Subject: Robots for our goods-to-person halls

We run order-picking halls and want a low mobile robot that drives under a storage rack, lifts it clear of the floor and carries it to a picker. We need about 2,000 a year.

A rack is 1,020 x 1,200 mm in plan and weighs up to 1,000 kg with its goods. Its centre of mass may lie 100 mm off the middle in any direction and 1.2 m above the floor. The underside is 300 mm high, and the legs leave 930 mm clear one way and 1,110 mm the other. Please keep 20 mm free under a standing rack, and carry it with its feet at least 30 mm up. Lifting may take 5 s.

The robot must turn on the spot within a 1,250 mm circle while the rack keeps its heading. It must also turn a full rack by 90 degrees in 4 s. We need 2 m/s empty and 1.5 m/s laden, and a stop within 2 m of an obstacle being seen. ISO 3691-4 applies.

The halls are dry but dusty. Floors have hollows of 5 mm and joints with 3 mm steps, and a laden robot may have to start against one. Printed codes mark the floor and the middle of each rack's underside. Our mezzanines limit the robot to 195 kg without its load.

It should work eight hours on a charge. Our 48 V docks give 40 A through two sprung contacts, 38 mm apart and 138 mm above the floor.

Our own mechanics do all repairs. They must be able to push a dead robot out of an aisle, and change a wheel or the battery there with hand tools.

We understand that you have sheet-metal, machining, welding and assembly shops, and regular suppliers of castings, forgings, plastics, rubber, gears, heat treatment, coatings and electronics.

# The design

**1. What the rack and the floor ask**

The rack weighs 9.8 kN, and the lift also raises about 50 kg of its own parts: 10.3 kN in all. I rate the lift at 12 kN. I allow 0.7 m/s² of braking with the rack up, as 1 m/s² comes close to tipping it. From 1.5 m/s, with 0.2 s of response, that takes 1.5²/1.4 + 0.3 = 1.91 m.

Height is the tightest limit. Wheels, lift, turning gear and load plate must share 280 mm when lowered; I take 278 mm.

**2. A round body under a rack that stays still**

A rectangle of 1,116 x 830 mm would sweep 1,391 mm when it spins, which is too much. So the plan is a circle about the point midway between the drive wheels, cut by two flat flanks. It sweeps 1,116 mm over the bumpers. The 830 mm across the flanks leaves 50 mm a side between the closer legs.

If the rack turned with the body, its 1,020 x 1,200 mm frame would sweep about 1,575 mm. A driven turntable on the same axis holds its heading instead.

**3. Grip on an uneven floor: two rockers**

Braking 1,218 kg at 0.7 m/s² takes 850 N. At a friction of 0.3 the drive wheels must carry 2,840 N. The simple layout, wheels sprung down between fixed casters, fails here: springs of 2,840 N would lift the empty robot, which weighs 2,140 N, off its casters.

Each drive wheel therefore shares a rocker with a nose caster, and the hinge lies about midway between them. The payload itself then loads the wheel: 9,810 x 412/612 x 174/374 / 2 = 1,540 N, plus about 630 N empty. That makes 2,170 N a wheel, and braking needs a friction of 0.20.

A 610 N coil spring ahead of each hinge adds about 240 N to the wheel. Each rocker swings 2 degrees each way; a 5 mm hollow uses about one. Two tail casters complete the six supports.

Each wheel is 200 mm across. Its gearmotor gives 45 Nm rated and 70 Nm peak, so the pair pushes with 900 N and 1,400 N.

**4. A lift that barely overruns**

Four screws would fit. But they need a belt or chain to keep them in step, and a screw that runs on meets its end stop at full thrust. A single central column would block the code cameras.

I use a crank. It pushes a connecting rod that rocks four bell cranks on two cross shafts, and four links raise the frame. The 31.5 mm crank turns 155 degrees for the 64 mm stroke and stops 13 degrees short of dead centre at the top and 19 at the bottom. If it runs on, the frame passes its end by only about 1 mm, which rubber rings take.

The frame rises at most 32.2 mm a radian, so 10.3 kN asks 332 Nm. The 250:1 reducer gives 450 Nm, which leaves 26% for friction. The connecting rod's bushes bear 12,000 / (25 x 20) = 24 MPa. The rod pushes 32 mm outside the reducer's flange, so 12 kN tilts it with about 390 Nm at that face; it is rated for 900 Nm.

The linkage only lifts. Four 25 mm guide shafts take the side loads and the turntable's reaction. The motor's brake holds the load without power.

**5. Turning a tonne**

A four-point slewing ring carries weight and tilt in 36 mm of height, and its 300 mm bore leaves the axis free. A 20-tooth pinion drives its 150 outer teeth behind a 25:1 gearbox, 187.5:1 in all.

An evenly filled rack has 1,000 x (1.02² + 1.2²)/12 = 207 kg m². The rated 200 Nm turns it 90 degrees in about 2.6 s, at no more than 71 of the available 96 degrees a second. The teeth carry 200/0.225 = 890 N.

The load plate is ribbed aluminium A356. Its 7 mm skin alone weighs 9 kg; in iron it would weigh 24 kg. Its rubber pads reach in over the bearing, so part of the weight passes straight down. The lift frame, with lugs and guide bosses in one piece, is ductile iron.

**6. A frame that closes the lift's forces**

Two 12 mm webs stand on a 6 mm floor plate. They carry both cross shafts and the lift gearmotor, so the crank's push returns within them. Cross walls and bearers hold the rocker hinges, and a 15 mm beam holds the tail casters. All of it is S355; webs, walls and bearers are tabbed or halved together before welding.

**7. Seeing, stopping and keeping dust out**

One code camera looks down and one up, both on the spin axis. Each has a ring light and a rubber hood toward its glass. Moulded houses and cups keep the wheels' dirt from the electrics.

The scanner sees 3 m. Each end has a stop button and a contact edge. A safety controller first brakes the drives, then removes their torque and opens two contactors.

**8. Power and leads**

The 50.4 V, 39 Ah battery lies across the tail, beside the charge contacts. It feeds four servo drives through a fuse, the contactors and a busbar.

The rising frame's leads hang in a loop held at both ends. Nothing electric sits on the turning plate, so there is no slip ring. The wheel leads have slack for the rockers.

**Making 2,000 a year**

- Chassis plates: laser-cut. Shaft seats and hinge holes are reamed in line after welding, since welding moves them.
- Bell cranks and crank: drop-forged 42CrMo4, with draft and a parting plane. Pins and shafts are turned, hardened and ground.
- Load plate and lift frame: sand cast, with stock only on working faces. Hubs and guide columns: gravity die cast.
- End covers and flanks: injection moulded, because they carry windows, recesses or bosses. The plain top is vacuum-formed in one sheet and parted into halves.
- Bought: gearmotors, slewing ring, casters, lined bushes, battery, drives, sensors and contact edges.

**Assembly**

1. Weld, ream, face, tap and coat the chassis.
2. Fit cross shafts, lift gearmotor, crank, linkage and guides.
3. Press the rockers onto their springs and pin them; add casters, drive units, wheels and houses.
4. Fit electrics, deck, battery and leads.
5. Lower the lift frame, pin it, then add slewing ring, busbar with the last leads, guard and load plate.
6. Fit bumpers, end covers, flanks and top.

**Service**

Every cover screw is reached from outside. With the robot jacked up and a flank off, a wheel comes out sideways after eight screws. The top's halves slide out from under the lowered plate; with flanks and tail cover off too, the battery draws out over the tail. The main switch has a "release" position that frees the wheel brakes from a backup supply, while lift and turntable stay braked.

**Check against the brief**

- 1,000 kg: the lift's torque is enough, 332 of 450 Nm, but the tail casters fall short, as shown below. The strength of shaft keys, bell cranks, load plate and webs has to be worked out before the load test.
- Free height under a standing rack: 300 - 278 = 22 mm as drawn, against 20 mm. The tolerances of casters, weldment, lift and pads have yet to be added up against the 2 mm left.
- Feet 30 mm up: met by calculation, 42 mm on a level floor. While both tail casters stand in a 5 mm hollow, a rack's corner turned over the tail sinks by up to 5 x 988/568 = 8.7 mm, with the casters swung forward after backing. A 60 mm stroke with 4 mm pads would then leave 60 - 25 - 8.7 = 26.3 mm, about 4 mm too little. The 64 mm stroke and 7 mm pads leave 64 - 22 - 8.7 = 33.3 mm, to be measured under load.
- Lift in 5 s: met; at no more than 20 mm/s the crank needs 2.70 rad x 32.2/20 = 4.3 s, plus short ramps.
- Legs and turning circle: met, 830 mm of 930 mm and 1,116 mm of 1,250 mm.
- Quarter turn in 4 s: met by calculation, 2.6 s before friction. With the load 100 mm off, 4 s needs 217 x 0.393 = 85 Nm, which leaves 115 Nm for friction.
- 2 m/s and 1.5 m/s: met; the wheels turn at 191 rpm for 2 m/s, and the motors' 1,000 W at 3.2 Nm give 199 rpm.
- Stop in 2 m: 1.91 m laden, at 0.7 m/s², and about 1.6 m empty at a friction of 0.3; to be tested on dusty floors. The response is to be measured too, as more than 0.26 s would take the laden robot past 2 m.
- Load 100 mm off and 1.2 m high: to be tested. Lifting adds 42 mm of height, so braking at 1 m/s² would tip with 981 + 1,000 x (1.242 - 0.06) = 2,160 Nm; load and chassis right it with about 2,240 Nm. A hollow under the nose casters can use up that margin, and the body then leans 2 degrees onto steel stops. The controller therefore holds the laden ramp to 0.7 m/s²: 981 + 700 x 1.182 = 1,810 Nm then tips. If power fails, the 2.5 Nm wheel brakes grip with 2 x 2.5 x 15/0.94/0.1 = 800 N, against 850 N for that ramp; 4 Nm brakes would grip with 1,280 N, but at 1.05 m/s² that comes close to tipping. Brakes of about 3 Nm must go in, for 960 N and 0.79 m/s². Their real grip and the rolling resistance, which adds to it, are to be measured.
- 5 mm hollows: the drive wheels follow them. At the tail **missed**: if one caster hangs over a hollow, the other carries 9,810 x 300/612 + 400 = 5.2 kN with the load 100 mm toward the tail, and about 7 kN while the robot speeds up, against its rated 3.9 kN. Tail casters rated for at least 7.5 kN must go in, wider or heavier but still 100 mm high, as the battery sits right above them. A supplier has still to be found for these, and the tail is then to be tested.
- Start against a 3 mm step: **missed**. Both nose casters ask 4,000 x 0.426 = 1,700 N, and the drives give 1,400 N. The laden robot must take such a step rolling. Larger casters would cost height. May it back off and take a run, or can you level the joints where laden robots stop?
- 195 kg: **missed**. I estimate 218 kg; the steel chassis and the lift are the places to save. The cross shafts have a 20 mm bore, which saves 2 kg and costs at most 6% of their strength. The floor plate, webs, walls, drive arms and caster shelves must get thinner and the lift frame aluminium, which saves about 18 kg, and the 19 kg slewing ring needs aluminium rings with steel race wires and steel teeth, which saves about 10 kg more. That makes 190 kg and leaves 5 kg for the stronger tail casters, the brakes and the safety scanner; the strength of all these parts has to be worked out first, and the robot then weighed.
- Eight hours: to be tested. The battery allows 1,966 Wh / 8 h = 246 W on average.
- Dock: contacts met, 38 mm apart at 138 mm, with a 40 A charge input; to be checked that the docks charge to 58.8 V.
- Codes: both cameras are on the axis; reading in dust to be tested.
- Dust in the electrics: not shown. Eleven vents in the tail top and a gap of at least 5 mm round the gear guard are open; vent filters and coated boards must go in before a dust test.
- ISO 3691-4: to be assessed. It asks for PL d in detecting people, so a safety scanner must replace the plain obstacle scanner. Backing at 0.1 m/s takes 20 + 7 = 27 mm to stop, but the contact edge gives only 15 - 3 = 12 mm after it switches: the robot must back more slowly or get a deeper edge.
- Pushing, wheel and battery change: provided for; to be tried by your mechanics.

The model that follows doesn't have the stronger tail casters, the 3 Nm brakes, the safety scanner, the vent filters and coated boards, the slower backing or deeper edge, or the lighter chassis, lift frame and slewing ring yet. I won't release it before tail casters, brakes, scanner, backing, dust protection, strength and weight are right, stroke and braking are tested and the step is settled with you.

design.py (build123d, millimetres) builds the pieces and their assembly, and ends with product, the parts list, where each made piece names the folder of its shop programs. Its other words: bodies: what moves as one, the first standing still; joins: how the copies of a body hold; joints: a tree, each at 0 in the pose drawn; stops: copies that meet at the end of a range; loops: pins that close a linkage; couples: gears, screws, belts and cables; rolls: how it runs on the floor; springs: their two ends; cables: drawn only; order: each copy with the way it comes from, and how far; show: about six seconds of the product at work; along: threaded on before the wire is fixed; carries: the load of its use; yearly: how many are made in a year; spec: the ratings, loads, sizes and flows of such a product; drives: what moves each axis; tools: tool points with their payload. Part 1 of 4:

FILE: design.py
"""Rack-lifting warehouse robot for 1,000 kg. The nose with the scanner points to -x, the tail with the charge port to +x; the lift is up."""

import functools
from math import acos, atan2, cos, degrees, dist, radians, sin, sqrt, tan

from build123d import *


def polar(radius, angle, centre=(0, 0)):
    return centre[0] + radius * cos(radians(angle)), centre[1] + radius * sin(radians(angle))


def heading(start, end):
    return degrees(atan2(end[1] - start[1], end[0] - start[0]))


def ring(diameter, count, start=0, centre=(0, 0)):
    """Places on a bolt circle."""
    return [polar(diameter / 2, start + 360 * k / count, centre) for k in range(count)]


def four(x, y, centre=(0, 0)):
    """The corners of a rectangle, x and y to each side."""
    return [(centre[0] + a * x, centre[1] + b * y) for a in (1, -1) for b in (1, -1)]


LENGTH, WIDTH, HEIGHT, STROKE, CLEARANCE = 1116, 830, 278, 64, 25  # the length is over the soft bumpers
SIDES = (1, -1)  # right (+y), left (-y)
LEAD = 0.5  # lead-in of every seat, and chamfer of cut edges that a hand meets
PASS = {3: 3.4, 4: 4.5, 5: 5.5, 6: 6.6, 8: 9, 10: 11}  # clearance holes, ISO 273
PITCH = {3: 0.5, 4: 0.7, 5: 0.8, 6: 1, 8: 1.25, 10: 1.5}  # coarse threads, ISO 261
CIRCLIP = {20: (19, 1.2, 2.6), 25: (23.9, 1.2, 3), 40: (37.5, 1.75, 4.4)}  # DIN 471: groove, thickness, width

# Skin
WALL, END_WALL, DRAFT, SHUT_OFF = 3, 3.5, 0.6, 3  # mouldings; the last is the lean where steel shuts on steel
ROUND, END_ROUND, STEP_ROUND = WALL / 2, END_WALL / 2, 1.2  # their inside corners, and those of a shallow step
SKIN_R, SKIN_Y, CORNER_R = 535, 409, 30
SILL_Z, SEAM_Z, SHOULDER_Z, TOP_Z, CREST_R, EDGE_R = 68, 216, 224, 254, 388, 7
TOP_OPENING, TOP_JOINT, FASCIA_GAP = 650, 1, 2.5  # the top slides out in halves from under the lowered load plate
DIMPLE_D, DIMPLE_Z = 16, 244  # seats of the top's screws, outside the load plate
VENTS, VENT_L, VENT_W, VENT_R = [2.2 * k for k in range(-5, 6)], 30, 7, 500
WING_X, WING_ROOT = 205, 342  # the end covers run on under the flanks, and taper there
COVER_SCREW_ANGLES, COVER_SCREW_Z = (-17, 0, 17), 78
FLANK_T, FLANK_END, FLANK_FOOT, FLANK_NOTCH, FLANK_TIP, FLANK_APEX, FLANK_ARCH = 6, 352, 25, 262, (320, 211), 264, 700
FLANK_SCREW_Z, FLANK_POCKET = 83, 11  # two sunk screws hold each flank
PEG_Z, PEG_D, PEG_HOLE = 190, 5, 9  # each flank's two pegs push into grommets
LAMP_ANGLE, LAMP_Z, LAMP_HALF_L, LAMP_HALF_H, LAMP_BAR, LAMP_ARM, LENS_T = 40, 142, 92, 71, 47, 18, 2.5
LAMP_SCREWS, LAMP_BOARD_DEPTH = [(-70, 62), (-70, -62), (64, 0)], 15
PANEL_HOLE = 22.3  # IEC 60947-5-1, 22 mm panel hole
STOP_ANGLE, STOP_R, STOP_DISH = 38.5, 525, 52
MAIN_ANGLE, MAIN_R, MAIN_Z, MAIN_PLATE = -15, 531, 130, 64
BUTTON_HOLE, NOSE_BUTTONS, TAIL_BUTTONS = 16.2, [(32.5, 148), (30, 130)], [(32.5, 148)]  # angle, height
BUTTON_L, BUTTON_THREAD = 20, 13  # behind the skin
SLOT_Y, SLOT_Z, FASCIA_X = 240, 182, 455
EYE_Z, EYE_W, EYE_H = 115, 64, 22
PANEL_SINK, BAND_Z, EYE_PANEL_Y, EYE_PANEL_ZS = 2, 189, 70, (93, 155)  # sunk panels: a band across the tail, a field round the nose's lens
PORT_Z, PORT_W, PORT_H, PORT_X = 138, 110, 84, 508
CONTACT_Y, CONTACT_D, CONTACT_FLATS, BLOCK_W, BLOCK_H, BLOCK_T = 19, 18, 16, 76, 50, 12
CONTACT_SHANK, CONTACT_PITCH, CONTACT_L, CONTACT_THREAD, CONTACT_TAP, CONTACT_WASHER = 12, 1, 25, 10, 12, 2  # M12 x 1 outside, M6 in its end
LUG_T, LUG_WASHER, LUG_SPRING = 1, 1.6, 0.7
EDGE_H, EDGE_ARC, STRIP_H, STRIP_ARC, STRIP_SINK, GROOVE_DEEP = 42, 50, 14, 47, 1, 4
RAIL_H, RAIL_T, RAIL_WALL, RAIL_MOUTH, BUMPER_ARC = 30, 7, 2, 14, 48
RAIL_Z, RAIL_SCREW_ANGLES = CLEARANCE + EDGE_H / 2, (-42, -26, -9, 9, 26, 42)
EDGE_LEAD_ANGLE, EDGE_LEAD_HOLE = 45.5, 8
INNER_R = SKIN_R - END_WALL

# Main chassis section
FLOOR_T, FLOOR_Y, PLATE_T, STRIP_T, SHEET_T = 6, 406, 10, 5, 3
FLOOR = CLEARANCE + FLOOR_T
WEB_Y, WEB_T, WEB_TOP, WEB_CREST = 120, 12, 130, 183  # inner face
WEB_OUT = WEB_Y + WEB_T
CROSS_X, CROSS_TOP, NOSE_WALL_X, HALVING_Z, SLOT_PLAY = -105, 108, -315, 70, 0.6
STEP_X, STEP_R, BEAM_WELD_X, BEAM_T = 340, 20, 372, 15  # the webs step down to the tail beam, whose weld begins well behind the radius
TIE_WALL_X, TIE_WALL_T = 386, 6  # ties the webs under that beam
TAB_XS, TAB_L, TAB_H, TAB_PLAY = (-400, -10, 300), 40, 4, 0.3  # each web stands in three slots of the floor plate
RIM_TOP, RIM_TAB_TOP, RIM_TAB_ARC, RIM_ARC = 64, 88, 3, 48
CAMERA_HOLE, CASTER_HOLE, FLOOR_DRAINS = 100, 138, four(240, 75)
WINDOW_D, WINDOW_T, WINDOW_SEAT, WINDOW_SINK = 110, 3, 110.5, 3.5  # glass before each code camera
WELL_GLASS, LENS_D, LENS_TIP, HOOD_TIP, HOOD_L, HOOD_GAP = 70, 18, 47, 50, 14, 1  # a hood reaches from each lens to its glass; the upper glass turns, and has a gap
HOUSE_X, HOUSE_Y, HOUSE_TOP, HOUSE_WALL, HOUSE_LEAN, HOUSE_FEET = 112, 311, 214, 2.5, 5, [(s * 121, 386) for s in SIDES]  # wheel houses
CUP_D, CUP_TOP, CUP_WALL, CUP_FEET = 142, 90, 2, [polar(80, 180 + s * 38) for s in SIDES]  # cups over the casters

# Running gear
WHEEL_D, WHEEL_W, TRACK, TREAD_T, HUB_WEB, HUB_PILOT = 200, 50, 720, 8, 13, 40
AXLE_Z, HUB_SEAT = WHEEL_D / 2, 7  # the gearbox flange lies this far outside the wheel's middle
WHEEL_SCREWS = ring(80, 8)
SPIGOT, FLANGE_D, FLANGE_T, FLANGE_PCD = 110, 140, 10, 126  # all three planetary gearboxes
FLANGE_SCREWS, LIFT_SCREWS = ring(FLANGE_PCD, 6, 30), ring(FLANGE_PCD, 12, 15)
ARM_Y, ARM_T, ARM_FOOT, ARM_WAIST, ARM_TOP = 287, 20, 48, 108, 136
ARM_MID = ARM_Y + ARM_T / 2
HINGE, HINGE_D, HINGE_SEAT, SWING = (-200, 60), 25, 28, 2  # x, z: midway between drive wheel and nose caster, which so share its load
TUBE_D, TUBE_Y, TUBE_L, TUBE_BOSS, TUBE_PLAY = 36, 278, 60, 53, 0.3
HINGE_FLANGE, END_PLAY, BEARER_EYE, BEARER_TOP = 1.5, 0.3, 28, 62  # the nose cross shaft slides in over the bearers
BEARER_YS = (TUBE_Y - HINGE_FLANGE - END_PLAY - PLATE_T / 2, TUBE_Y + TUBE_L + HINGE_FLANGE + END_PLAY + PLATE_T / 2)
KEEPER_EDGE, KEEPER_SLOT, KEEPER_SCREWS = 8.5, 4, [(-12, -24), (12, -24)]  # from the pin
CASTER_X, CASTER_Y, CASTER_H, CASTER_D, CASTER_TRAIL, CASTER_PLATE_T = 390, 220, 100, 75, 22, 7
NOSE_CASTER_X, NOSE_CASTER_Y, CASTER_SCREWS, CASTER_SHELF = -396, 215, four(30, 42), (84, 108)
CASTER_PLATE, SHELF_ROOT, SHELF_TAB = (80, 104), (-284, -216), 10  # the shelf meets its arm between these x
CASTERS = [(x, s * y) for x, y in ((CASTER_X, CASTER_Y), (NOSE_CASTER_X, NOSE_CASTER_Y)) for s in SIDES]
BEAM_TAPS, BEAM_TOP = [(x, y + s * CASTER_Y) for s in SIDES for x, y in CASTER_SCREWS], CASTER_H + BEAM_T
SPRING_D, SPRING_WIRE, SPRING_COILS, SPRING_FREE, SPRING_L, TONGUE_H = 36, 4.5, 7, 92, 60, 5  # 610 N as fitted, which puts 240 N on the wheel
SPRING_Z, LEDGE_Z, BUFFER_X, BUFFER_H = 60, 56, -130, 15  # the spring's seat, the steel stop, and the rubber that meets the arm before it
LEDGE_GAP, SHELF_GAP = ((abs(x - HINGE[0]) + PLATE_T / 2) * tan(radians(SWING)) for x in (CROSS_X, NOSE_WALL_X))

# Lift: x, z of each pivot with the lift up
LEVER, LEVER_FALL, LINK_L, CRANK_R, ROD_L = 80, 30, 100, 31.5, 182  # the lifting arms fall less than they rise, to stay clear of the floor plate
SHAFT_XS, SHAFT_Z, SHAFT_D, SHAFT_JOURNAL, SHAFT_SEAT = (93, -247), 88, 40, 45, 50
CRANK = (265, 108)
LEVER_Y, LEVER_T, LEVER_HUB, LINK_T, EYE_R = 165, 20, 60, 15, 18
PIN_D, PIN_SEAT, PIN_PRESS, PIN_PLAY, PIN_END, BUSH_T = 20, 23, 0.05, 0.04, 4, 1.5
LINK_PLAY, DOWEL_PRESS, DOWEL_TRAVEL = 0.6, 0.02, 1.5
CRANK_DOWEL_D, CRANK_DOWEL_IN, CRANK_SLOT = 8, 10, 10.5  # the crank's dowel is a push fit, shut in between the flange's blind hole and a blind slot
ROD_T, ROD_EYE_R, ROD_PIN, ROD_SEAT, ROD_PRESS, TIE_EYE_T, COLLAR_D, COLLAR_T = 20, 21, 25, 28, 0.06, 30, 32, 2  # the connecting rod carries 12 kN
KEY_W, KEY_H, KEY_L, KEY_DEEP, KEY_HUB = 12, 8, 45, 5, 3.3  # DIN 6885 A
CRANK_D, CRANK_PILOT, CRANK_SCREWS, CRANK_DOWEL = 97, 24, [polar(31.5, a) for a in (50, 90, 135, 225, 270, 310)], (-31.5, 0)
LUG_X = 170
LEVER_RISE = STROKE - LEVER_FALL
LEVER_RUN = sqrt(LEVER**2 - LEVER_RISE**2)
LEVER_ANGLE = degrees(atan2(LEVER_RISE, LEVER_RUN))
LOW_PINS = [(x + LEVER_RUN, SHAFT_Z + LEVER_RISE) for x in SHAFT_XS]
TIE_PINS = [(x - LEVER_RISE, SHAFT_Z + LEVER_RUN) for x in SHAFT_XS]
TOP_PINS = [(s * LUG_X, z + sqrt(LINK_L**2 - (s * LUG_X - x) ** 2)) for s, (x, z) in zip(SIDES, LOW_PINS)]
TIE_L, CRANK_SPAN = SHAFT_XS[0] - SHAFT_XS[1], dist(CRANK, TIE_PINS[0])
CRANK_ANGLE = degrees(atan2(TIE_PINS[0][1] - CRANK[1], TIE_PINS[0][0] - CRANK[0]) - acos((CRANK_SPAN**2 + CRANK_R**2 - ROD_L**2) / (2 * CRANK_SPAN * CRANK_R)))
CRANK_PIN = polar(CRANK_R, CRANK_ANGLE, CRANK)
SHAFT_CLIP_Y = LEVER_Y + LEVER_HUB / 2
SHAFT_HALF = SHAFT_CLIP_Y + 5.2
PIN_CLIP = LEVER_T / 2 + BUSH_T + LINK_T + LINK_PLAY  # from the lever's middle
TIE_CLIP, ROD_CLIP = TIE_EYE_T / 2 + BUSH_T + LINK_T + LINK_PLAY, TIE_EYE_T / 2 + COLLAR_T + ROD_T + LINK_PLAY
GUIDES, GUIDE_D, GUIDE_SEAT, GUIDE_HEAD, GUIDE_SPIGOT, GUIDE_BUSH = four(160, 75), 25, 28, 32, 18, 25
GUIDE_PLAY, GUIDE_FLOAT, GUIDE_FLATS, GUIDE_FLATS_L = 0.06, 0.3, 22, 8
COLUMN_H, COLUMN_FOOT, COLUMN_FOOT_T, COLUMN_SCREWS = 145, 82, 11, ring(68, 4, 45)
COLUMN_SEAT, COLUMN_SINK = COLUMN_FOOT + 0.1, 1  # faced into the floor plate after welding
COLUMN_Z = FLOOR - COLUMN_SINK
STOP_RING = 5  # rubber; it takes the 1 mm or so by which a crank that runs on passes the stroke at either end

# Lift frame and turntable, from the frame's top face
FRAME_T, FRAME_BOSS, FRAME_PAD, FRAME_ID = 13, 23, 16, 290
FRAME_Z = COLUMN_Z + COLUMN_H + STOP_RING + FRAME_BOSS + STROKE
LUG_DROP = FRAME_Z - TOP_PINS[0][1]
MODULE, PINION_TEETH, RING_TEETH, BACKLASH, PINION_W, PINION_Z, PINION_BORE = 3, 20, 150, 0.2, 22, 4, 20
PINION_X = -MODULE * (PINION_TEETH + RING_TEETH) / 2
TURN_SCREWS, TURN_SPIGOT, TURN_ADJUST = [polar(40, a) for a in (60, 120, 240, 300)], 50, 3  # all four clear of both gears
RING_H, RING_STEP, RING_BORE, RING_RACE = 36, 5, 300, 388
RING_SCREWS, RING_DOWELS, PLATE_SCREWS, PLATE_DOWELS = ring(336, 12, 15), ring(336, 2, 90), ring(416, 12, 15), ring(416, 2, 90)
RING_DOWEL_D, DOWEL_GRIP, DOWEL_SLOT = 6, 8, 9  # each ring has two pressed dowels: one finds a reamed hole, the other a slot that points at it
HOME, GUARD_POSTS, GUARD_Z, GUARD_R, GUARD_H, GUARD_OPENING = (-60, -100), four(200, 165), 30, 320, 50, 446
TABLE_D, TABLE_H, TABLE_SKIN, TABLE_RIM, TABLE_RIBS, PAD_T, PAD_ID = 780, 32, 7, 13, 12, 7, 360
RIB_W, RIB_ROOT, RIB_H = 7, 22, 28  # each rib widens into its bolt boss
PAD_HOLE, PAD_HOLES = 22, PLATE_SCREWS[:3]
TABLE_Z = FRAME_Z + RING_H + TABLE_H

# Brackets
POST_X, POST_Y, POST_TOP, POST_SCREW_X, POST_FOOT_Y, POST_HEAD_Y = 190, 405.2, 211, 28, 381, 372
STAY_FOOT, STAY_BACK, STAY_JAW, STAY_SCREWS = (470, 513), 458, 17, [(479, 24), (504, 24)]  # outward, and sideways from the stop button's axis
DECK_Z, DECK_SCREWS = 160, [(x, s * (WEB_Y + WEB_T / 2)) for x in (-338, -438) for s in SIDES]
DECK_LEG = (NOSE_WALL_X, 330)  # the nose wall carries the deck's wing here
DECK = DECK_Z + SHEET_T
FASCIA_BOSSES = [(474, s * 170) for s in SIDES]
SCANNER_X, SHELF_Z, SHELF_BACK = -492, 130, -458
SHELF_FEET, SCANNER_SCREWS, EYE_SCREWS = [(-482, s * 58) for s in SIDES], [(-484, s * 20) for s in SIDES], [(-511, s * 37) for s in SIDES]
BRIDGE_Z, BRIDGE_Y, BRIDGE_W, BRIDGE_FEET = 130, 66, 64, four(20, 86)
CAMERA_SCREWS, RING_LIGHT_POSTS, RING_LIGHT_RISE = ring(44, 2, 20), ring(56, 2, 70), 40
YOKE_X, YOKE_FEET = 134, four(165, 18)  # the upper camera rides on the lift frame
YOKE_Z, WELL_Z = TABLE_Z - WINDOW_SINK - HOOD_GAP - HOOD_TIP, BRIDGE_Z - SHEET_T - HOOD_TIP - WINDOW_T
SWITCH_MID = SHAFT_XS[1] - (LEVER_RISE - LEVER_FALL) / 2  # the middle of the eye's swing
SWITCH_X, SWITCH_Y, SWITCH_GAP, SWITCH_STEM, SWITCH_FEET = 48, 206, 2, (-12, 32), [(SHAFT_XS[1] + x, -221) for x in (-4, 20)]
SADDLE_FOOT, CAMERA_SADDLE_XS, POST_SADDLE_Z, WING_SADDLE = 11, (-200, -86), 160, (-258, 262)
WEB_SADDLE, FRAME_SADDLE = (48, 100), (-36, HOME[1])  # x, z and x, y: they hold the two ends of the loop that rides with the lift
DUCT_X, DUCT_L, DUCT_W, DUCT_H = 86, 300, 60, 20
TRUNK_Y, TRUNK_L, TRUNK_W = 354, 200, 40  # the harness crosses each wheel house in a duct

# Electrics: the middle of each unit, and its screws from there
BOARD_T, BOARD_RISE, BOARD_HOLE = 1.6, 10, 3.2
BATTERY, BATTERY_SIZE, BATTERY_SCREWS = (410, 0), (128, 440, 100), four(24, 232)
HEAT_PLATE, HEAT_SIZE, HEAT_T, HEAT_SCREWS = (210, -286), (190, 164), 5, four(86, 60)
DRIVE_YS, DRIVE_SCREWS, DRIVE_H = (60, 20, -20, -60), ring(140, 2), 70
DRIVE_SOCKETS = {"bus": -50, "inputs": -28, "stop": -12, "CAN": 4, "encoder": 22, "motor": 46}  # along its top
BUS_L, BUS_W, BUS_H, BUS_SEAT = 188, 18, 14, 4
CONTACTORS, CONTACTOR_SCREWS = [(215, 245), (145, 245)], ring(56, 2, 90)
FUSE, FUSE_SCREWS = (280, 275), ring(96, 2, 90)
CONVERTER, CONVERTER_SCREWS = (184, 328), ring(126, 2)
PRECHARGE, PRECHARGE_SCREWS = (150, 288), ring(62, 2)
CHOPPER, CHOPPER_SCREWS = (328, -330), ring(88, 2, 90)
BACKUP, BACKUP_SCREWS = (-70, -218), ring(122, 2, 90)
SAFETY, SAFETY_SCREWS = (-398, -172), ring(84, 2)
POWER_BOARD, POWER_BOARD_SIZE, POWER_BOARD_SCREWS = (-343, 268), (130, 64), four(60, 27)
CONTROL_BOARD, CONTROL_BOARD_SIZE, CONTROL_BOARD_SCREWS = (-390, 62), (110, 96), four(50, 43)
POWER_PLUGS = {"in": (46, 0), "computer": (-46, 18), "control": (-46, 6), "safety": (-46, -6), "drives": (-46, -18)}
CONTROL_PLUGS = {"supply": (34, 41), "right lamps": (14, 41), "left lamps": (-6, 41), "speaker": (-28, 41), "CAN": (32, -41), "computer": (8, -41), "lift button": (-14, -41), "safety": (-32, -41)}
LAMP_PLUGS, RING_LIGHT_PLUG = [(60, s * 35) for s in SIDES], (27, 0)
COMPUTER, COMPUTER_SCREWS = (-390, -58), four(52, 35)
SPEAKER, SPEAKER_SCREWS, ANTENNAS = (-400, 172), ring(62, 2), [(-350, s * 212) for s in SIDES]

# The load: a rack stand without its goods
STAND_L, STAND_W, STAND_TUBE, STAND_H, STAND_DECK = 1020, 1200, 40, 360, 60


def figure(*corners):
    """A polygon as a sketch; a third number rounds that corner."""
    twice_area = sum(a[0] * b[1] - b[0] * a[1] for a, b in zip(corners, corners[1:] + corners[:1]))
    with BuildSketch() as flat:
        Polygon(*[c[:2] for c in (corners if twice_area > 0 else corners[::-1])], align=None)
        for x, y, radius in (c for c in corners if len(c) == 3):
            fillet(flat.vertices().sort_by_distance((x, y, 0))[0], radius)
    return flat.sketch


def both_ways(*corners):
    """The same from one half, mirrored left to right."""
    return figure(*corners, *[(-c[0], *c[1:]) for c in corners[::-1] if c[0]])


def oblong(x0, x1, y0, y1, radius=0):
    return figure(*[(x, y, radius) if radius else (x, y) for x, y in ((x0, y0), (x1, y0), (x1, y1), (x0, y1))])


def turned(*corners, mode=Mode.ADD):
    """Revolves a half section of (radius, z) about z."""
    revolve(Plane.XZ * figure(*corners), Axis.Z, mode=mode)


def swept(section, start, end, mode=Mode.ADD):
    """Revolves a section about z between two angles."""
    revolve(Rot(0, 0, start) * (Plane.XZ * section), Axis.Z, end - start, mode=mode)


def block(x0, x1, y0, y1, z0, z1, radius=0, mode=Mode.ADD):
    extrude(Plane.XY.offset(z0) * oblong(x0, x1, y0, y1, radius), z1 - z0, mode=mode)


def drafted(plane, sketch, depth, angle, mode=Mode.ADD, blend=0):
    """Extrudes a sketch from that plane; it narrows by the angle, and blend rounds its far edge."""
    with BuildPart(mode=Mode.PRIVATE) as prism:
        extrude(sketch, depth, taper=angle)
        if blend:
            fillet(prism.faces().sort_by(Axis.Z)[-1].edges(), blend)
    add(plane * prism.part, mode=mode)


def downward(z):
    return Plane((0, 0, z), (1, 0, 0), (0, 0, -1))


def rods(diameter, z0, z1, places=((0, 0),), mode=Mode.ADD):
    with Locations(*[(x, y, (z0 + z1) / 2) for x, y in places]):
        Cylinder(diameter / 2, abs(z1 - z0), mode=mode)


def holes(diameter, z0, z1, places=((0, 0),)):
    rods(diameter, z0, z1, places, Mode.SUBTRACT)


def cones(d0, d1, z0, z1, places=((0, 0),), mode=Mode.ADD):
    with Locations(*[(x, y, (z0 + z1) / 2) for x, y in places]):
        Cone(d0 / 2, d1 / 2, z1 - z0, mode=mode)


def seats(diameter, z0, z1, places=((0, 0),), top=True, bottom=False):
    """Bores with a lead-in."""
    holes(diameter, z0, z1, places)
    if top:
        cones(diameter, diameter + 2 * LEAD, z1 - LEAD, z1, places, Mode.SUBTRACT)
    if bottom:
        cones(diameter + 2 * LEAD, diameter, z0, z0 + LEAD, places, Mode.SUBTRACT)


def dowel_slot(width, z0, z1, place):
    """Points at the piece's axis, so that the dowel in it only clocks the piece."""
    with BuildSketch(Plane.XY.offset(z0)) as slot:
        with Locations(place):
            SlotCenterToCenter(DOWEL_TRAVEL, width, rotation=heading((0, 0), place))
    extrude(slot.sketch, z1 - z0, mode=Mode.SUBTRACT)


def blind_taps(size, depth, *mouths):
    """Threads that run into the work against the z of each place, with three pitches of drilled hole below."""
    core, floor = (size - PITCH[size]) / 2, depth + 3 * PITCH[size]
    with BuildPart() as hole:
        turned((0, 0), (size / 2, 0), (size / 2, -depth), (core, -depth), (core, -floor), (0, -floor - 0.6 * core))
    add([mouth * hole.part for mouth in mouths], mode=Mode.SUBTRACT)


def cross_holes(diameter, reach, *mouths):
    """Holes along the z of each place, reaching so far to both sides of it."""
    with Locations(*mouths):
        Cylinder(diameter / 2, 2 * reach, mode=Mode.SUBTRACT)


def facing(origin, z_dir, x_dir=None):
    return Location(Plane(origin, x_dir or ((0, 1, 0) if z_dir[0] else (1, 0, 0)), z_dir))


def radial(radius, angle, z):
    """A place on a curved end: z outward, y up."""
    return facing((*polar(radius, angle), z), (*polar(1, angle), 0), (*polar(1, angle + 90), 0))


def sideways(point, y, side, angle=0):
    """A place at (x, z): z along y to that side, x raised by the angle."""
    return facing((point[0], y, point[1]), (0, side, 0), (cos(radians(angle)), 0, sin(radians(angle))))


def folded(*corners, thick=SHEET_T, inside=SHEET_T):
    """The section of a bent strip, from the corners of its middle line and its inside radius."""
    with BuildSketch() as flat:
        with BuildLine():
            FilletPolyline(*corners, radius=inside + thick / 2)
        trace(line_width=thick)
    return flat.sketch


# ---- Skin


def end_body(inset=0, back=WING_X, z0=0, z1=2 * SEAM_Z):
    """The solid end of the robot, with draft along x on its flat sides."""
    half = lambda x: SKIN_Y - inset - (x - WING_X) * tan(radians(DRAFT))
    with BuildPart() as body:
        with BuildSketch(Plane.XY.offset(z0)) as plan:
            Circle(SKIN_R - inset)
            Polygon((back, -half(back)), (LENGTH, -half(LENGTH)), (LENGTH, half(LENGTH)), (back, half(back)), align=None, mode=Mode.INTERSECT)
            fillet(plan.vertices().filter_by_position(Axis.X, 300, 400), CORNER_R - inset)
        extrude(amount=z1 - z0)
    return body.part


def letter_c(tip, back, half_high, bar, arm, radius):
    """The lamp's figure: a bar and two arms."""
    upper = [(back, half_high, 2 * radius + 2), (tip, half_high, radius), (tip, half_high - arm, radius), (back - bar, half_high - arm, 8)]
    return figure(*upper, *[(x, -y, r) for x, y, r in upper[::-1]])


STOP_SEAT, MAIN_SEAT = radial(STOP_R, STOP_ANGLE, LAMP_Z), radial(MAIN_R, MAIN_ANGLE, MAIN_Z)


def sunk_panel(tail, grow):
    """The band across the tail, or the field round the nose's lens."""
    half, low, high = (SLOT_Y, BAND_Z, SEAM_Z + 20) if tail else (EYE_PANEL_Y, *EYE_PANEL_ZS)
    wider = min(grow, PANEL_SINK)  # keeps the wall even through the step
    with BuildPart() as hollow:
        drafted(facing((SKIN_R + 1, 0, 0), (-1, 0, 0), (0, -1, 0)), oblong(-half - wider, half + wider, low - wider, high + wider, 8 + wider), 70, 1)
        holes(2 * (SKIN_R - PANEL_SINK - grow), 0, TOP_Z)
        if not grow:
            fillet(hollow.edges(Select.NEW), STEP_ROUND)
    return hollow.part


def recesses(tail, grow):
    """The stop button's dish; at the tail also the main switch's seat and the funnel of the charge port."""
    radius = END_WALL if grow else END_ROUND
    floor, seat = STOP_DISH / 2 + grow * tan(radians(22.5)), MAIN_PLATE / 2 + 7 + grow * tan(radians(30))
    w, h, mouth = PORT_W / 2 + grow, PORT_H / 2 + grow, SKIN_R + 1
    with BuildSketch() as dish:
        Circle(floor + 16)
    with BuildPart() as hollow:
        drafted(STOP_SEAT * Pos(0, 0, 16 - grow) * Rot(180, 0, 0), dish.sketch, 16, 45, blend=radius)
        if tail:
            drafted(MAIN_SEAT * Pos(0, 0, 10 - grow) * Rot(180, 0, 0), oblong(-seat, seat, -seat, seat, 12), 10, 30, blend=radius)
            drafted(facing((mouth, 0, PORT_Z), (-1, 0, 0)), oblong(-w, w, -h, h, 10 + grow), mouth - PORT_X + grow, 14, blend=radius)
    return hollow.part


@functools.cache
def end_skin(tail, inset=0):
    """The solid end with its recesses, up to the cover's outer or inner face."""
    with BuildPart() as body:
        add(end_body(inset, WING_X - inset))
        add(recesses(tail, inset), mode=Mode.SUBTRACT)
        fillet(body.edges(Select.NEW), END_ROUND if inset else END_WALL)
        add(sunk_panel(tail, inset), mode=Mode.SUBTRACT)
        if inset:
            fillet(body.edges(Select.NEW), STEP_ROUND)
    return body.part


def wing_taper():
    """The room between the edges of an end cover's wings."""
    edge = [(x, (WING_ROOT - x) * tan(radians(SHUT_OFF))) for x in (WING_X, LENGTH / 2)]
    with BuildPart() as wedge:
        extrude(Plane.XZ * figure(*[(x, SILL_Z + rise) for x, rise in edge], *[(x, SEAM_Z - rise) for x, rise in edge[::-1]]), LENGTH, both=True)
    return wedge.part


def end_cover_moulding(tail):
    lean = tan(radians(3))
    with BuildPart() as cover:
        add(end_skin(tail))
        add(end_skin(tail, END_WALL), mode=Mode.SUBTRACT)
        turned((SKIN_R - 100, SILL_Z + 100 * lean), (SKIN_R + 10, SILL_Z - 10 * lean), (SKIN_R + 10, SEAM_Z + 10 * lean), (SKIN_R - 100, SEAM_Z - 100 * lean), mode=Mode.INTERSECT)  # draft on the long edges
        add(wing_taper(), mode=Mode.INTERSECT)
        for s in SIDES:
            drafted(facing((330, 0, LAMP_Z), (1, 0, 0), (0, s, 0)), letter_c(273, 402, LAMP_HALF_H - 2, 23, LAMP_ARM - 4, 4), 150, DRAFT, Mode.SUBTRACT)
        if tail:
            cross_holes(CONTACT_SHANK + 0.6, 2 * WALL, *[facing((PORT_X, s * CONTACT_Y, PORT_Z), (1, 0, 0)) for s in SIDES])
        else:
            drafted(Plane.YZ.offset(465), oblong(-SLOT_Y, SLOT_Y, SLOT_Z - 1, SEAM_Z + 20, 10), 80, DRAFT, Mode.SUBTRACT)
            drafted(Plane.YZ.offset(525), oblong(-EYE_W / 2, EYE_W / 2, EYE_Z - EYE_H / 2, EYE_Z + EYE_H / 2, 8), 15, 2, Mode.SUBTRACT)
    return cover.part


def end_cover_holes(tail):
    """What is drilled after moulding: diameter and mouth."""
    screws = [radial(SKIN_R, a, COVER_SCREW_Z) for a in COVER_SCREW_ANGLES] + [sideways((POST_X + POST_SCREW_X, FLANK_SCREW_Z), s * (SKIN_Y - 0.1), s) for s in SIDES]
    buttons = [radial(SKIN_R, *b) for b in (TAIL_BUTTONS if tail else NOSE_BUTTONS)]
    switches = [STOP_SEAT, MAIN_SEAT] if tail else [STOP_SEAT]
    return [(size, mouth) for size, mouths in ((PASS[5], screws), (BUTTON_HOLE, buttons), (PANEL_HOLE, switches)) for mouth in mouths]


def end_cover(tail):
    with BuildPart() as cover:
        add(end_cover_moulding(tail))
        for diameter, mouth in end_cover_holes(tail):
            cross_holes(diameter, END_WALL + 1, mouth)
    return cover.part


def make_nose_cover():
    return end_cover(tail=False)


def make_tail_cover():
    return end_cover(tail=True)


def roof(inset):
    """All that lies under the top's flat and its shallow cone."""
    fall = (TOP_Z - SHOULDER_Z) / (SKIN_R - CREST_R)
    crest = CREST_R - inset * fall / 2
    with BuildPart() as body:
        turned((0, 0), (crest + 300, 0), (crest + 300, TOP_Z - inset - 300 * fall), (crest, TOP_Z - inset, 60 - inset), (0, TOP_Z - inset))
    return body.part


def top_body(inset=0, below=30):
    """The solid top: a shallow cone on the robot's plan, with 3 degrees of draft, carried on below the seam."""
    grow = below * tan(radians(3)) - inset
    with BuildPart() as body:
        with BuildSketch(Plane.XY.offset(SEAM_Z - below)) as plan:
            Circle(SKIN_R + grow)
            Rectangle(2 * LENGTH, 2 * (SKIN_Y - 1 + grow), mode=Mode.INTERSECT)
            fillet(plan.vertices().filter_by(lambda v: abs(v.Y) > 1), CORNER_R + grow)
        extrude(amount=TOP_Z - SEAM_Z + below + 1, taper=3)
        add(roof(inset), mode=Mode.INTERSECT)
        slope = body.faces().filter_by(GeomType.CONE).sort_by(SortBy.AREA)[-1]
        fillet([e for e in slope.edges() if min(dist((0, 0), (v.X, v.Y)) for v in e.vertices()) > CREST_R + 15], EDGE_R - inset)
        floor = DIMPLE_D + 2 * inset * tan(radians(22.5))
        cones(floor, floor + 24, DIMPLE_Z - inset, DIMPLE_Z - inset + 12, four(POST_X, POST_HEAD_Y), Mode.SUBTRACT)
    return body.part


def top_half(vents):
    with BuildPart() as cover:
        add(top_body())
        add(top_body(WALL), mode=Mode.SUBTRACT)
        split(bisect_by=Plane.XY.offset(SEAM_Z))
        split(bisect_by=Plane.YZ.offset(TOP_JOINT / 2))
        with BuildSketch():
            Circle(TOP_OPENING / 2)
            for angle in vents:
                with Locations(polar(VENT_R, angle)):
                    SlotOverall(VENT_L, VENT_W, rotation=angle)
        extrude(amount=TOP_Z + 1, mode=Mode.SUBTRACT)
        holes(PASS[6], SEAM_Z, TOP_Z, four(POST_X, POST_HEAD_Y)[:2])
    return cover.part


def make_nose_top():
    return top_half(vents=())


def make_tail_top():
    return top_half(VENTS)


def flank_outline():
    return both_ways((FLANK_END, FLANK_FOOT, 6), (FLANK_END, SILL_Z, 6), (FLANK_NOTCH, SILL_Z + 4, 3), (*FLANK_TIP, 6), (0, FLANK_APEX, FLANK_ARCH))


FLANK_SCREWS, FLANK_PEGS = [(s * (POST_X + POST_SCREW_X), FLANK_SCREW_Z) for s in SIDES], [(s * POST_X, PEG_Z) for s in SIDES]


def make_flank_panel():
    """Lies on its rim: x along the robot, y up, z outward. Its two sunk screws also hold the end covers' wings."""
    hollow, post = FLANK_T - WALL, POST_Y - SKIN_Y
    inside = offset(flank_outline(), -WALL)
    with BuildPart() as panel:
        extrude(flank_outline(), FLANK_T, taper=8)
        fillet(panel.edges().group_by(Axis.Z)[-1], 2)
        extrude(inside, hollow, taper=8, mode=Mode.SUBTRACT)
        for z in (60, 110, 160, 200):  # ribs
            extrude(Plane.YZ * figure((z - 0.7, 0.5), (z + 0.7, 0.5), (z + 0.9, hollow), (z - 0.9, hollow)), POST_X - 12, both=True)
        rests = [(s * 25, SEAM_Z - 4.2) for s in SIDES]  # under the free ends of the top's halves
        cones(7.6, 8, post, hollow, rests)
        cones(2.9, 2.7, post, hollow + 1, rests, Mode.SUBTRACT)
        cones(PEG_D, PEG_D + 0.3, post - STRIP_T - 2, hollow, FLANK_PEGS)
        cones(PEG_D - 2, PEG_D, post - STRIP_T - 4, post - STRIP_T - 2, FLANK_PEGS)
        cones(FLANK_POCKET + 5, FLANK_POCKET + 6, 0, hollow, FLANK_SCREWS)
        cones(FLANK_POCKET, FLANK_POCKET + 0.5, WALL, FLANK_T, FLANK_SCREWS, Mode.SUBTRACT)
        cones(PASS[6] + 0.2, PASS[6], 0, WALL, FLANK_SCREWS, Mode.SUBTRACT)
    return panel.part


def lamp_skin(inset):
    """The end's body as the lens sees it: z outward from the skin, y up."""
    return radial(SKIN_R, LAMP_ANGLE, LAMP_Z).inverse() * end_body(inset, z0=0, z1=2 * LAMP_Z)


def make_lamp_lens():
    with BuildPart() as lens:
        add(lamp_skin(-LENS_T) - lamp_skin(0))
        extrude(Plane.XY.offset(-12) * letter_c(-LAMP_HALF_L, LAMP_HALF_L, LAMP_HALF_H, LAMP_BAR, LAMP_ARM, 6), 16, mode=Mode.INTERSECT)
        for x, y in LAMP_SCREWS:
            back = sqrt(SKIN_R**2 - x**2) - SKIN_R
            cones(5.8, 6.1, -LAMP_BOARD_DEPTH, back + LENS_T / 2, [(x, y)])
            cones(2.6, 2.4, -LAMP_BOARD_DEPTH, back + 0.4, [(x, y)], Mode.SUBTRACT)
    return lens.part


def fascia_tub(inset=0):
    with BuildPart() as tub:
        drafted(downward(TOP_Z), oblong(FASCIA_X - WALL + inset, LENGTH / 2 + 60, inset - SLOT_Y - WALL, SLOT_Y + WALL - inset, 10 - inset), TOP_Z - SLOT_Z + WALL - inset, SHUT_OFF, blend=ROUND + WALL - inset)
    return tub.part


def make_scanner_fascia():
    """The floor and walls of the scanner's recess, which shut it up to the top."""
    with BuildPart() as fascia:
        add(fascia_tub())
        add(fascia_tub(WALL), mode=Mode.SUBTRACT)
        rods(2 * INNER_R - 1, 0, TOP_Z, mode=Mode.INTERSECT)
        add(roof(WALL + FASCIA_GAP), mode=Mode.INTERSECT)
        cones(52.4, 52, SLOT_Z - WALL, SLOT_Z, [(-SCANNER_X, 0)], Mode.SUBTRACT)
        cones(7.2, 7.6, DECK, SLOT_Z - WALL, FASCIA_BOSSES)
        cones(3, 2.7, DECK, SLOT_Z - WALL + 0.5, FASCIA_BOSSES, Mode.SUBTRACT)
    return fascia.part


def rail_section():
    """A C with two rounded lips: x outward from its back, y up from its middle."""
    w, top = RAIL_WALL, RAIL_H / 2
    upper = [(0, top, 0.5), (RAIL_T, top, 3), (RAIL_T, RAIL_MOUTH / 2, 0.8), (RAIL_T - w, RAIL_MOUTH / 2, 0.5), (RAIL_T - w, top - w, 3 - w), (w, top - w, 0.5)]
    return figure(*upper, *[(x, -y, r) for x, y, r in upper[::-1]])


def make_bumper_rail():
    with BuildPart() as rail:
        swept(Pos(INNER_R, 0) * rail_section(), -BUMPER_ARC, BUMPER_ARC)
        cross_holes(PASS[5], RAIL_WALL + 1, *[radial(INNER_R, a, 0) for a in RAIL_SCREW_ANGLES])
        cross_holes(EDGE_LEAD_HOLE, RAIL_WALL + 1, radial(INNER_R, EDGE_LEAD_ANGLE, 0))
    return rail.part


def make_contact_edge():
    """Hollow rubber safety edge, which senses over its whole height: it switches after 3 mm and gives 15.
    Its shoulders lie on the rail's lips, and its barbed foot stands on the rail's floor on both sides of the screw heads."""
    floor, face, nose = INNER_R + RAIL_WALL, INNER_R + RAIL_T, LENGTH / 2
    lip, neck, top, skirt = face - RAIL_WALL, RAIL_MOUTH / 2, EDGE_H / 2, RAIL_H / 2 + 1
    upper = [(lip + 0.5, 5), (floor, 5), (floor, neck - 0.5), (lip, neck + 0.8), (lip, neck), (face, neck), (face, skirt), (INNER_R + 1, skirt), (INNER_R + 1, top), (nose, top, 6)]
    chamber = [(face + 2, top - 2.5, 1), (nose - 2.5, top - 2.5, 3.5), (nose - 2.5, STRIP_H / 2 + 2, 1), (nose - GROOVE_DEEP - 1.5, STRIP_H / 2 + 2)]
    whole = lambda half: figure(*half, *[(c[0], -c[1], *c[2:]) for c in half[::-1]])
    with BuildPart() as edge:
        swept(whole(upper), -EDGE_ARC, EDGE_ARC)
        swept(whole(chamber), -STRIP_ARC, STRIP_ARC, Mode.SUBTRACT)
        swept(oblong(nose - GROOVE_DEEP, nose + 1, -STRIP_H / 2, STRIP_H / 2), -STRIP_ARC, STRIP_ARC, Mode.SUBTRACT)
        block(FLANK_END + 1, LENGTH, -WIDTH / 2, WIDTH / 2, -EDGE_H, EDGE_H, mode=Mode.INTERSECT)
    return edge.part


def make_edge_strip():
    """The edge's switching strip, which lies in the groove between its two ribs."""
    with BuildPart() as strip:
        swept(oblong(LENGTH / 2 - GROOVE_DEEP, LENGTH / 2 - STRIP_SINK, -STRIP_H / 2, STRIP_H / 2), -STRIP_ARC, STRIP_ARC)
    return strip.part


def make_charge_block():
    """A shell that stands on its rim, with a sleeve for each contact and a rib between the poles."""
    poles = [(s * CONTACT_Y, 0) for s in SIDES]
    with BuildPart() as shell:
        drafted(Plane.XY, oblong(-BLOCK_W / 2, BLOCK_W / 2, -BLOCK_H / 2, BLOCK_H / 2, 8), BLOCK_T, 3, blend=ROUND + WALL)
        drafted(Plane.XY, oblong(WALL - BLOCK_W / 2, BLOCK_W / 2 - WALL, WALL - BLOCK_H / 2, BLOCK_H / 2 - WALL, 5), BLOCK_T - WALL, 3, Mode.SUBTRACT, ROUND)
        extrude(Plane.XY.offset(BLOCK_T) * oblong(-1.2, 1.2, -18, 18), 5, taper=3)
        for x, y in four(CONTACT_Y, CONTACT_FLATS / 2 + 1.15):  # cheeks that keep the contacts from turning
            extrude(Plane.XY.offset(BLOCK_T) * oblong(x - 6, x + 6, y - 1, y + 1), 2, taper=3)
        cones(CONTACT_SHANK + 5.4, CONTACT_SHANK + 6, 0, BLOCK_T - WALL, poles)
        fillet(shell.edges().filter_by(lambda e: e.is_closed).group_by(Axis.Z)[-1], ROUND)
        cones(CONTACT_SHANK + 0.6, CONTACT_SHANK + 0.3, 0, BLOCK_T, poles, Mode.SUBTRACT)
    return shell.part


CONTACT_PROFILE = [(CONTACT_SHANK / 2 - 0.7, -CONTACT_L), (CONTACT_SHANK / 2, 0.7 - CONTACT_L), (CONTACT_SHANK / 2, 0), (CONTACT_D / 2, 0), (CONTACT_D / 2, 3), (CONTACT_D / 2 - 1, 4)]


def make_charge_contact():
    """A panel nut holds it in the cover. The lug is screwed straight onto its end face, so that no plastic lies in that clamp and no thread carries the current."""
    with BuildPart() as contact:
        turned((0, CONTACT_PROFILE[0][1]), *CONTACT_PROFILE, (0, CONTACT_PROFILE[-1][1]))
        block(-CONTACT_D, CONTACT_D, -CONTACT_FLATS / 2, CONTACT_FLATS / 2, -50, 50, mode=Mode.INTERSECT)  # flats
        blind_taps(6, CONTACT_TAP, facing((0, 0, -CONTACT_L), (0, 0, -1)))
    return contact.part


# ---- Main chassis section: a weldment under the covers


def about(centre, places):
    return [(centre[0] + x, centre[1] + y) for x, y in places]


COLUMN_TAPS = [p for guide in GUIDES for p in about(guide, COLUMN_SCREWS)]
POST_FEET = [(s * (x + dx), s * POST_FOOT_Y) for s in SIDES for x in (POST_X, -POST_X) for dx in (POST_SCREW_X, -POST_SCREW_X)]
UNITS = [*[(c, CONTACTOR_SCREWS) for c in CONTACTORS], (FUSE, FUSE_SCREWS), (CONVERTER, CONVERTER_SCREWS), (PRECHARGE, PRECHARGE_SCREWS), (CHOPPER, CHOPPER_SCREWS), (BACKUP, BACKUP_SCREWS)]
UNIT_TAPS = [p for centre, screws in UNITS for p in about(centre, screws)]
FLOOR_BUFFERS, BRIDGE_DOWELS = [(BUFFER_X, s * ARM_MID) for s in SIDES], [(0, s * BRIDGE_FEET[0][1]) for s in SIDES]
FLOOR_SADDLES = [(x, 0) for x in CAMERA_SADDLE_XS]
SADDLE_TAPS = about((SADDLE_FOOT, 0), FLOOR_SADDLES)
STAY_TAPS = [polar(y, turn + STOP_ANGLE + 90, polar(x, turn + STOP_ANGLE)) for turn in (0, 180) for x, y in STAY_SCREWS]
HOUSE_TAPS = [(x, s * y) for s in SIDES for x, y in HOUSE_FEET]
CUP_TAPS = [(x + s * dx, y + dy) for (x, y), s in zip(CASTERS, (1, 1, -1, -1)) for dx, dy in CUP_FEET]
FLOOR_TAPS = {
    5: about(HEAT_PLATE, HEAT_SCREWS) + POST_FEET + SHELF_FEET + BRIDGE_FEET + SWITCH_FEET + UNIT_TAPS + SADDLE_TAPS + HOUSE_TAPS + CUP_TAPS,
    6: COLUMN_TAPS + FLOOR_BUFFERS + STAY_TAPS,
}


def make_floor_plate():
    with BuildPart() as plate:
        with BuildSketch() as plan:
            Circle(INNER_R)
            Rectangle(2 * LENGTH, 2 * FLOOR_Y, mode=Mode.INTERSECT)
            fillet(plan.vertices().filter_by(lambda v: abs(v.Y) > 1), 10)
            Circle(CAMERA_HOLE / 2, mode=Mode.SUBTRACT)
            with Locations(*CASTERS):
                Circle(CASTER_HOLE / 2, mode=Mode.SUBTRACT)
            for s in SIDES:
                add(both_ways((86, s * WIDTH), (86, s * (HOUSE_Y + 6), 5), (46, s * (HOUSE_Y + 6), 5), (46, s * (ARM_Y - 4), 5)), mode=Mode.SUBTRACT)  # for a wheel and its arm's boss
            with Locations(*[(x, s * (WEB_Y + WEB_T / 2)) for x in TAB_XS for s in SIDES]):
                Rectangle(TAB_L + TAB_PLAY, WEB_T + TAB_PLAY, mode=Mode.SUBTRACT)
            with Locations(*[(HINGE[0], s * y) for y in BEARER_YS for s in SIDES]):
                Rectangle(TAB_L + TAB_PLAY, PLATE_T + TAB_PLAY, mode=Mode.SUBTRACT)
            with Locations((TIE_WALL_X, 0)):
                Rectangle(TIE_WALL_T + TAB_PLAY, TAB_L + TAB_PLAY, mode=Mode.SUBTRACT)
        extrude(amount=FLOOR_T)
        under, top = plate.faces().filter_by(Axis.Z).sort_by(Axis.Z)
        rounds = [wire.edge() for wire in top.inner_wires() if len(wire.edges()) == 1]
        chamfer([*under.edges(), *top.outer_wire().edges(), *rounds], LEAD)
        holes(PASS[6], 0, FLOOR_T, FLOOR_DRAINS)
        holes(COLUMN_SEAT, FLOOR_T - COLUMN_SINK, FLOOR_T, GUIDES)
        for size, places in FLOOR_TAPS.items():
            holes(size, 0, FLOOR_T, places)
        holes(4 - DOWEL_PRESS, 0, FLOOR_T, BRIDGE_DOWELS)
    return plate.part


SHAFT_SEATS, WEB_EDGE_THREAD = [(x, SHAFT_Z) for x in SHAFT_XS], 11
WEB_TIES = [(-400, 46), (-190, 118), (40, 75), (192, 46), (466, 64)]  # for clamping, and for cable ties
WEB_TAPS = about(WEB_SADDLE, [(0, SADDLE_FOOT)])
WEB_EDGE_TAPS = [facing((x, DECK_Z, WEB_T / 2), (0, 1, 0)) for x, y in DECK_SCREWS if y > 0]


def tab(x):
    """Stands in a slot of the floor plate."""
    return oblong(x - TAB_L / 2, x + TAB_L / 2, FLOOR - TAB_H, FLOOR)


def make_web():
    """Lies flat: x along the robot, y up. The two webs are the lift's base."""
    slot = (PLATE_T + SLOT_PLAY) / 2
    halvings = [corner for x in (NOSE_WALL_X, CROSS_X) for corner in ((x - slot, FLOOR), (x - slot, HALVING_Z), (x + slot, HALVING_Z), (x + slot, FLOOR))]
    underside = [(-462, FLOOR), *halvings, (52, FLOOR), (52, 53, 6), (120, 53, 6), (120, FLOOR), (478, FLOOR)]
    topside = [(478, CASTER_H), (STEP_X, CASTER_H, STEP_R), (STEP_X, WEB_CREST, 60), (205, WEB_CREST, 45), (180, WEB_TOP, 20), (-302, WEB_TOP, 20), (-322, DECK_Z, 6), (-462, DECK_Z, 6)]
    with BuildPart() as web:
        with BuildSketch():
            add(figure(*underside, *topside))
            add([tab(x) for x in TAB_XS])
            for x0, x1, z0, z1 in ((-442, -346, 60, 138), (-200, -132, 48, 104), (-78, 24, 48, 110), (412, 452, 48, 80)):  # windows that lighten it
                add(oblong(x0, x1, z0, z1, 14), mode=Mode.SUBTRACT)
        extrude(amount=WEB_T)
        seats(SHAFT_SEAT, 0, WEB_T, SHAFT_SEATS, bottom=True)
        seats(SPIGOT, 0, WEB_T, [CRANK], bottom=True)
        holes(6, 0, WEB_T, about(CRANK, LIFT_SCREWS))
        holes(5, 0, WEB_T, WEB_TAPS)
        holes(PASS[6], 0, WEB_T, WEB_TIES)
        blind_taps(5, WEB_EDGE_THREAD, *WEB_EDGE_TAPS)
    return web.part


def tongue(middle, z, thick, way):
    """The corners of a tongue of plate that centres a spring, toward +x; it points up (1) or down (-1)."""
    half = sqrt((SPRING_D - 2 * SPRING_WIRE - 1) ** 2 - thick**2) / 2
    return [(middle - half, z), (middle - half, z + way * TONGUE_H, 2), (middle + half, z + way * TONGUE_H, 2), (middle + half, z)]


def web_slots():
    """Where a wall is halved into the two webs."""
    return [oblong(s * WEB_Y, s * (WEB_OUT + SLOT_PLAY), HALVING_Z - SLOT_PLAY, DECK_Z) for s in SIDES]


def make_cross_wall():
    """Lies flat: x across the robot, y up. It carries the inner hinge bearers, and ends in a ledge on which a drive arm stops."""
    tip, neck = ARM_Y + ARM_T, ARM_Y - 4
    with BuildPart() as wall:
        with BuildSketch():
            add(both_ways((tip, FLOOR), (tip, LEDGE_Z, 2), (neck, LEDGE_Z, 4), (neck, HINGE[1] + BEARER_EYE, 6), (WEB_OUT + 40, CROSS_TOP, 40)))
            add(web_slots(), mode=Mode.SUBTRACT)
        extrude(amount=PLATE_T)
        holes(44, 0, PLATE_T, [(y, 64) for y in (-175, -70, 0, 70, 175)])
    return wall.part


DECK_LEG_TAP = facing((DECK_LEG[1], DECK_Z, PLATE_T / 2), (0, 1, 0))

def make_nose_wall():
    """Lies flat: x across the robot, y up. It carries all four hinge bearers and both springs; the caster shelves stop on its top edge."""
    tip, neck, top = BEARER_YS[1] + 12, ARM_MID - SPRING_D / 2 - 5, CASTER_H - SHELF_GAP
    with BuildPart() as wall:
        with BuildSketch():
            add(both_ways((tip, FLOOR), (tip, SPRING_Z, 4), *tongue(ARM_MID, SPRING_Z, PLATE_T, 1)[::-1], (neck, SPRING_Z, 5), (neck, top, 5)))
            add(both_ways((8, SPRING_Z), (8, DECK_Z, 1)).moved(Pos(DECK_LEG[1], 0)))
            add(web_slots(), mode=Mode.SUBTRACT)
        extrude(amount=PLATE_T)
        holes(34, 0, PLATE_T, [(y, 59) for y in (-228, -175, -70, 0, 70, 175, 228)])
        blind_taps(5, WEB_EDGE_THREAD, DECK_LEG_TAP)
    return wall.part


KEEPER_TAPS = about(HINGE, [(-y, x) for x, y in KEEPER_SCREWS])


def hinge_bearer(end, end_top, taps=()):
    """Lies flat: x along the robot, y up. It runs from the nose wall past the hinge to that end."""
    start, eye, top = NOSE_WALL_X + PLATE_T / 2, HINGE[0] - BEARER_EYE, HINGE[1] + BEARER_EYE
    with BuildPart() as bearer:
        with BuildSketch():
            add(figure((start, FLOOR), (end, FLOOR), (end, end_top, 3), (eye + 12, top, 22), (eye, BEARER_TOP, 12), (start, SPRING_Z - 6)))
            add(tab(HINGE[0]))
        extrude(amount=PLATE_T)
        seats(HINGE_D, 0, PLATE_T, [HINGE], bottom=True)
        if taps:
            holes(5, 0, PLATE_T, taps)
    return bearer.part


def make_inner_bearer():
    return hinge_bearer(CROSS_X - PLATE_T / 2, HINGE[1] + 14)


def make_outer_bearer():
    return hinge_bearer(HINGE[0] + 36, HINGE[1] + 24, KEEPER_TAPS)


def make_tie_wall():
    """Lies flat: x across the robot, y up. With floor plate and tail beam it makes an I-section between the webs."""
    with BuildPart() as wall:
        with BuildSketch():
            add(oblong(-WEB_Y, WEB_Y, FLOOR, CASTER_H))
            add(tab(0))
        extrude(amount=TIE_WALL_T)
        holes(34, 0, TIE_WALL_T, [(y, (FLOOR + CASTER_H) / 2) for y in (-70, 0, 70)])
    return wall.part


BATTERY_TAPS = about((BATTERY[0] - CASTER_X, 0), BATTERY_SCREWS)


def make_tail_beam():
    """Its front edge sweeps back where it crosses the webs."""
    waist = BEAM_WELD_X - CASTER_X
    half = [(waist, WEB_OUT + 18, 15), (-44, 168, 12), (-44, 276, 10), (50, 276, 10), (86, 222, 10), (86, WEB_Y - 14, 10), (26, WEB_Y - 50, 30)]
    with BuildPart() as beam:
        extrude(figure(*half, *[(x, -y, r) for x, y, r in half[::-1]]), BEAM_T)
        holes(8, 0, BEAM_T, BEAM_TAPS)
        holes(6, 0, BEAM_T, BATTERY_TAPS)
    return beam.part


RIM_TAPS = [radial(INNER_R, a, RAIL_Z - FLOOR) for a in RAIL_SCREW_ANGLES] + [radial(INNER_R, a, COVER_SCREW_Z - FLOOR) for a in COVER_SCREW_ANGLES]


def make_rim():
    """A rolled strip on the floor plate's end, behind the bumper; its tabs hold the end cover."""
    with BuildPart() as rim:
        swept(oblong(INNER_R - STRIP_T, INNER_R, 0, RIM_TOP - FLOOR), -RIM_ARC, RIM_ARC)
        for angle in COVER_SCREW_ANGLES:
            swept(oblong(INNER_R - STRIP_T, INNER_R, RIM_TOP - FLOOR, RIM_TAB_TOP - FLOOR), angle - RIM_TAB_ARC, angle + RIM_TAB_ARC)
        cross_holes(5, STRIP_T + 1, *RIM_TAPS)
        cross_holes(EDGE_LEAD_HOLE, STRIP_T + 1, radial(INNER_R, EDGE_LEAD_ANGLE, RAIL_Z - FLOOR))
    return rim.part


def house_body(inset=0):
    """The solid wheel house, standing on z = 0, with 1 degree of draft. Its inner wall leans 5 degrees, clear of the lowered gear guard."""
    lean, top = tan(radians(1)), HOUSE_TOP - FLOOR - inset
    inner, outer = HOUSE_Y + inset, FLOOR_Y + inset
    with BuildPart() as body:
        extrude(Plane.XZ * both_ways((HOUSE_X - inset, 0), (HOUSE_X - inset - lean * top, top, 20 - inset)), WIDTH, both=True)
        extrude(Plane.YZ * figure((inner, 0), (outer, 0), (outer - lean * top, top), (inner + tan(radians(HOUSE_LEAN)) * top, top)), LENGTH, both=True, mode=Mode.INTERSECT)
        fillet(body.faces().sort_by(Axis.Y)[0].edges().sort_by(Axis.Z)[1:], 4 - inset)
    return body.part


def make_wheel_house():
    """Shuts a drive wheel off from the electrics. The flank panel closes its outer side, through which wheel and gearmotor come out."""
    gap, crown = FLANGE_D / 2 + 4, AXLE_Z - FLOOR + FLANGE_D / 2 + 10
    with BuildPart() as house:
        add(house_body())
        (x, y), _ = HOUSE_FEET
        drafted(Plane.XY, oblong(-x - 8, x + 8, y - 12, y + 12, 6), EAR, 4)
        add(house_body(HOUSE_WALL), mode=Mode.SUBTRACT)
        extrude(Plane.XZ * both_ways((gap + 3, 0), (gap - 3, crown, gap - 4)), WIDTH, both=True, mode=Mode.SUBTRACT)
        cones(PASS[5], PASS[5] + 0.4, 0, EAR, HOUSE_FEET, Mode.SUBTRACT)
    return house.part


def cup_body(inset=0):
    """The solid caster cup, standing on z = 0, with 1 degree of draft."""
    r, top = CUP_D / 2 - inset, CUP_TOP - FLOOR - inset
    with BuildPart() as body:
        turned((0, 0), (r, 0), (r - top * tan(radians(1)), top, 3 - inset), (0, top))
    return body.part


def make_caster_cup():
    """Stands over a caster's hole; the caster's plate goes in through its roof and covers that opening."""
    x, y = (size / 2 + 2.5 for size in CASTER_PLATE)
    with BuildPart() as cup:
        add(cup_body())
        for foot in CUP_FEET:
            drafted(Pos(*foot) * Rot(0, 0, heading((0, 0), foot)), oblong(-20, 7, -8, 8, 5), EAR, 2)
        add(cup_body(CUP_WALL), mode=Mode.SUBTRACT)
        drafted(downward(CUP_TOP - FLOOR), oblong(-x, x, -y, y, 11.5), CUP_WALL, 2, Mode.SUBTRACT)
        cones(PASS[5], PASS[5] + 0.2, 0, EAR, CUP_FEET, Mode.SUBTRACT)
    return cup.part


# ---- Rockers: on each side an arm with the drive wheel, a shelf with a nose caster and a tube that swings on the hinge pin, welded

SHELF_TAB_XS = [(sum(SHELF_ROOT) - s * TAB_L) / 2 for s in SIDES]
